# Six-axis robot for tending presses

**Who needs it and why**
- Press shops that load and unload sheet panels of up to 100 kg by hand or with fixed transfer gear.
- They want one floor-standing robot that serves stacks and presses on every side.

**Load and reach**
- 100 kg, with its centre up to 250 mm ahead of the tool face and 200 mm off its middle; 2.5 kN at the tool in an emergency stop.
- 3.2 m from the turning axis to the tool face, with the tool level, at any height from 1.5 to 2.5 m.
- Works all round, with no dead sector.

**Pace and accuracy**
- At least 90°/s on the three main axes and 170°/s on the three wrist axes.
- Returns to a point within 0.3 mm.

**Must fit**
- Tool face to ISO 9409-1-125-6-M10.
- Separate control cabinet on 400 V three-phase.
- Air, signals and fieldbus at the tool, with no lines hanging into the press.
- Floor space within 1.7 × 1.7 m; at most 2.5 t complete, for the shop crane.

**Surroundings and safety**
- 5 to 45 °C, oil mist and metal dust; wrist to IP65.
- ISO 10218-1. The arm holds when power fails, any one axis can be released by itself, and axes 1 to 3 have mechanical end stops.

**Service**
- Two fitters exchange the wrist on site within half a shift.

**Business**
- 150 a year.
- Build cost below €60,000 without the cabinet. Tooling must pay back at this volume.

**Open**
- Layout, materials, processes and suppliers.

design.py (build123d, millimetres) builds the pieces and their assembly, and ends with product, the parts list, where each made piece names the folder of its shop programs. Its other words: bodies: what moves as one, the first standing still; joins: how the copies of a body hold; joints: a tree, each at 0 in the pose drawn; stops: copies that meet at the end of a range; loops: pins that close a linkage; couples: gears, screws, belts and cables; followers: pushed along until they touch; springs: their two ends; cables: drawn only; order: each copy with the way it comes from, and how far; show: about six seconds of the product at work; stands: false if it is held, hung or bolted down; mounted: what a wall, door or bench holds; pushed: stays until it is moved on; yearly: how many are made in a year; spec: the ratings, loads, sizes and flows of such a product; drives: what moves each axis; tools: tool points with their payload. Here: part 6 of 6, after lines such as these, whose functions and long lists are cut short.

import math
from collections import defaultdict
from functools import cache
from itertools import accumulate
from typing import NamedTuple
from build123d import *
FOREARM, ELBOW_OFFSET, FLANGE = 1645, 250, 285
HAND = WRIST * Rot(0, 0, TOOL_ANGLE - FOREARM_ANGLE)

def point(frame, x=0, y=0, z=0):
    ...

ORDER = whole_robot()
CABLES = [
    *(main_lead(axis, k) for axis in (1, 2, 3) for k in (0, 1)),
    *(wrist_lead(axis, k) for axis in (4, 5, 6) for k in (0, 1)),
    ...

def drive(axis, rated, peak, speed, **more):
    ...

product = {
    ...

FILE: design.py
    # The link takes the forearm's moment straight to axis 3, so axis 2 bears the forearm as a weight at the elbow.
    # With 100 kg 300 mm off the flange and 50 kg on the forearm, axis 2 holds 4,300 N m at most (6,100 without the balancer) and axis 3 holds 3,800.
    "drives": [drive(1, 4000, 10000, 120), drive(2, 5400, 13500, 110), drive(3, 5400, 13500, 120), drive(4, 760, 2200, 190),
               drive(5, 740, 2150, 190, **{"with": "axis 4"}), drive(6, 500, 1250, 250, **{"with": "axis 4"})],
    "tools": [{"on": "Tool flange-1", "at": point(HAND, FLANGE), "payload_kg": 100}],
    # Rails, all from the control cabinet through the two base connectors:
    #   400 V three-phase from six servo drives: 27 A rated and 67 A peak to each of motors 1 to 3 on 4 mm2 cores, 6 A and 18 A to motors 4 to 6 on 1.5 mm2 cores.
    #     At 1.5 N m/A motors 1 to 3 induce 290 V at 3,200 rpm, the speed of axis 3.
    #   24 V, 8 A from the cabinet's brake contactor to the brake board, which fuses the brake pair in each motor's power lead and switches both its cores.
    #     Each brake needs two release signals of its own, one from its drive and one from the safety board or, with the drives off, from the two contacts of its hold-to-run button.
    #     Each coil's check line goes to the safety board, which tries either switch alone for a millisecond before a release, and opens the contactor on a wrong reading.
    #   24 V, unswitched and fused in the cabinet, each on its own lead: 2 A for the oil unit, 4 A for the tool socket, 0.2 A for the zone switch.
    #     The safety board works the zones out from the encoder of axis 1, and checks that against the switch each time the dog passes.
    #   5 V, 0.3 A from each drive to its encoder.
    #   Protective earth runs in every power lead, and from the power connector to the panel's earth screw.
    # Each motor's encoder and thermistor reach the feedback input of its drive by its encoder lead.
    # The stop buttons on cabinet and pendant open the drives' two-channel safe torque off and the brake contactor, so all six brakes close.
    # The fourteen leads that pass axis 1 are screened PUR robot cable, rated for a twist of 180 degrees a metre each way; the air hose beside them is PUR of the same rating.
    "cables": CABLES,
    "order": ORDER,
    "show": [
        {"move": {"axis 2": -55, "axis 3": -18, "axis 5": 18}, "seconds": 1.0},
        {"move": {"axis 1": 90, "axis 2": -55, "axis 3": -18, "axis 6": 200}, "seconds": 1.3},
        {"move": {"axis 2": -22, "axis 3": -48, "axis 5": 48}, "seconds": 0.9},
        {"move": {"axis 2": -85, "axis 3": -48}, "seconds": 1.0},
        {"move": {"axis 1": 40, "axis 2": -85, "axis 3": -48, "axis 4": 96}, "seconds": 0.7},
        {"move": {"axis 1": 0, "axis 2": -85, "axis 3": -48, "axis 4": 0}, "seconds": 0.7},
        {"move": {"axis 2": 0, "axis 3": 0, "axis 5": 0, "axis 6": 0}, "seconds": 1.2},
    ],
    "stands": False,
    "mounted": ["Floor flange-1"],
    "spec": {"volts": 400, "mates": [["Tool flange-1", "PCD 125"]],
             "loads": [{"on": "Tool flange-1", "newtons": 2500, "way": [0, 0, -1], "at": point(HAND, FLANGE)}],  # the payload in an emergency stop
             "grams": 1250000 + 690000},
}
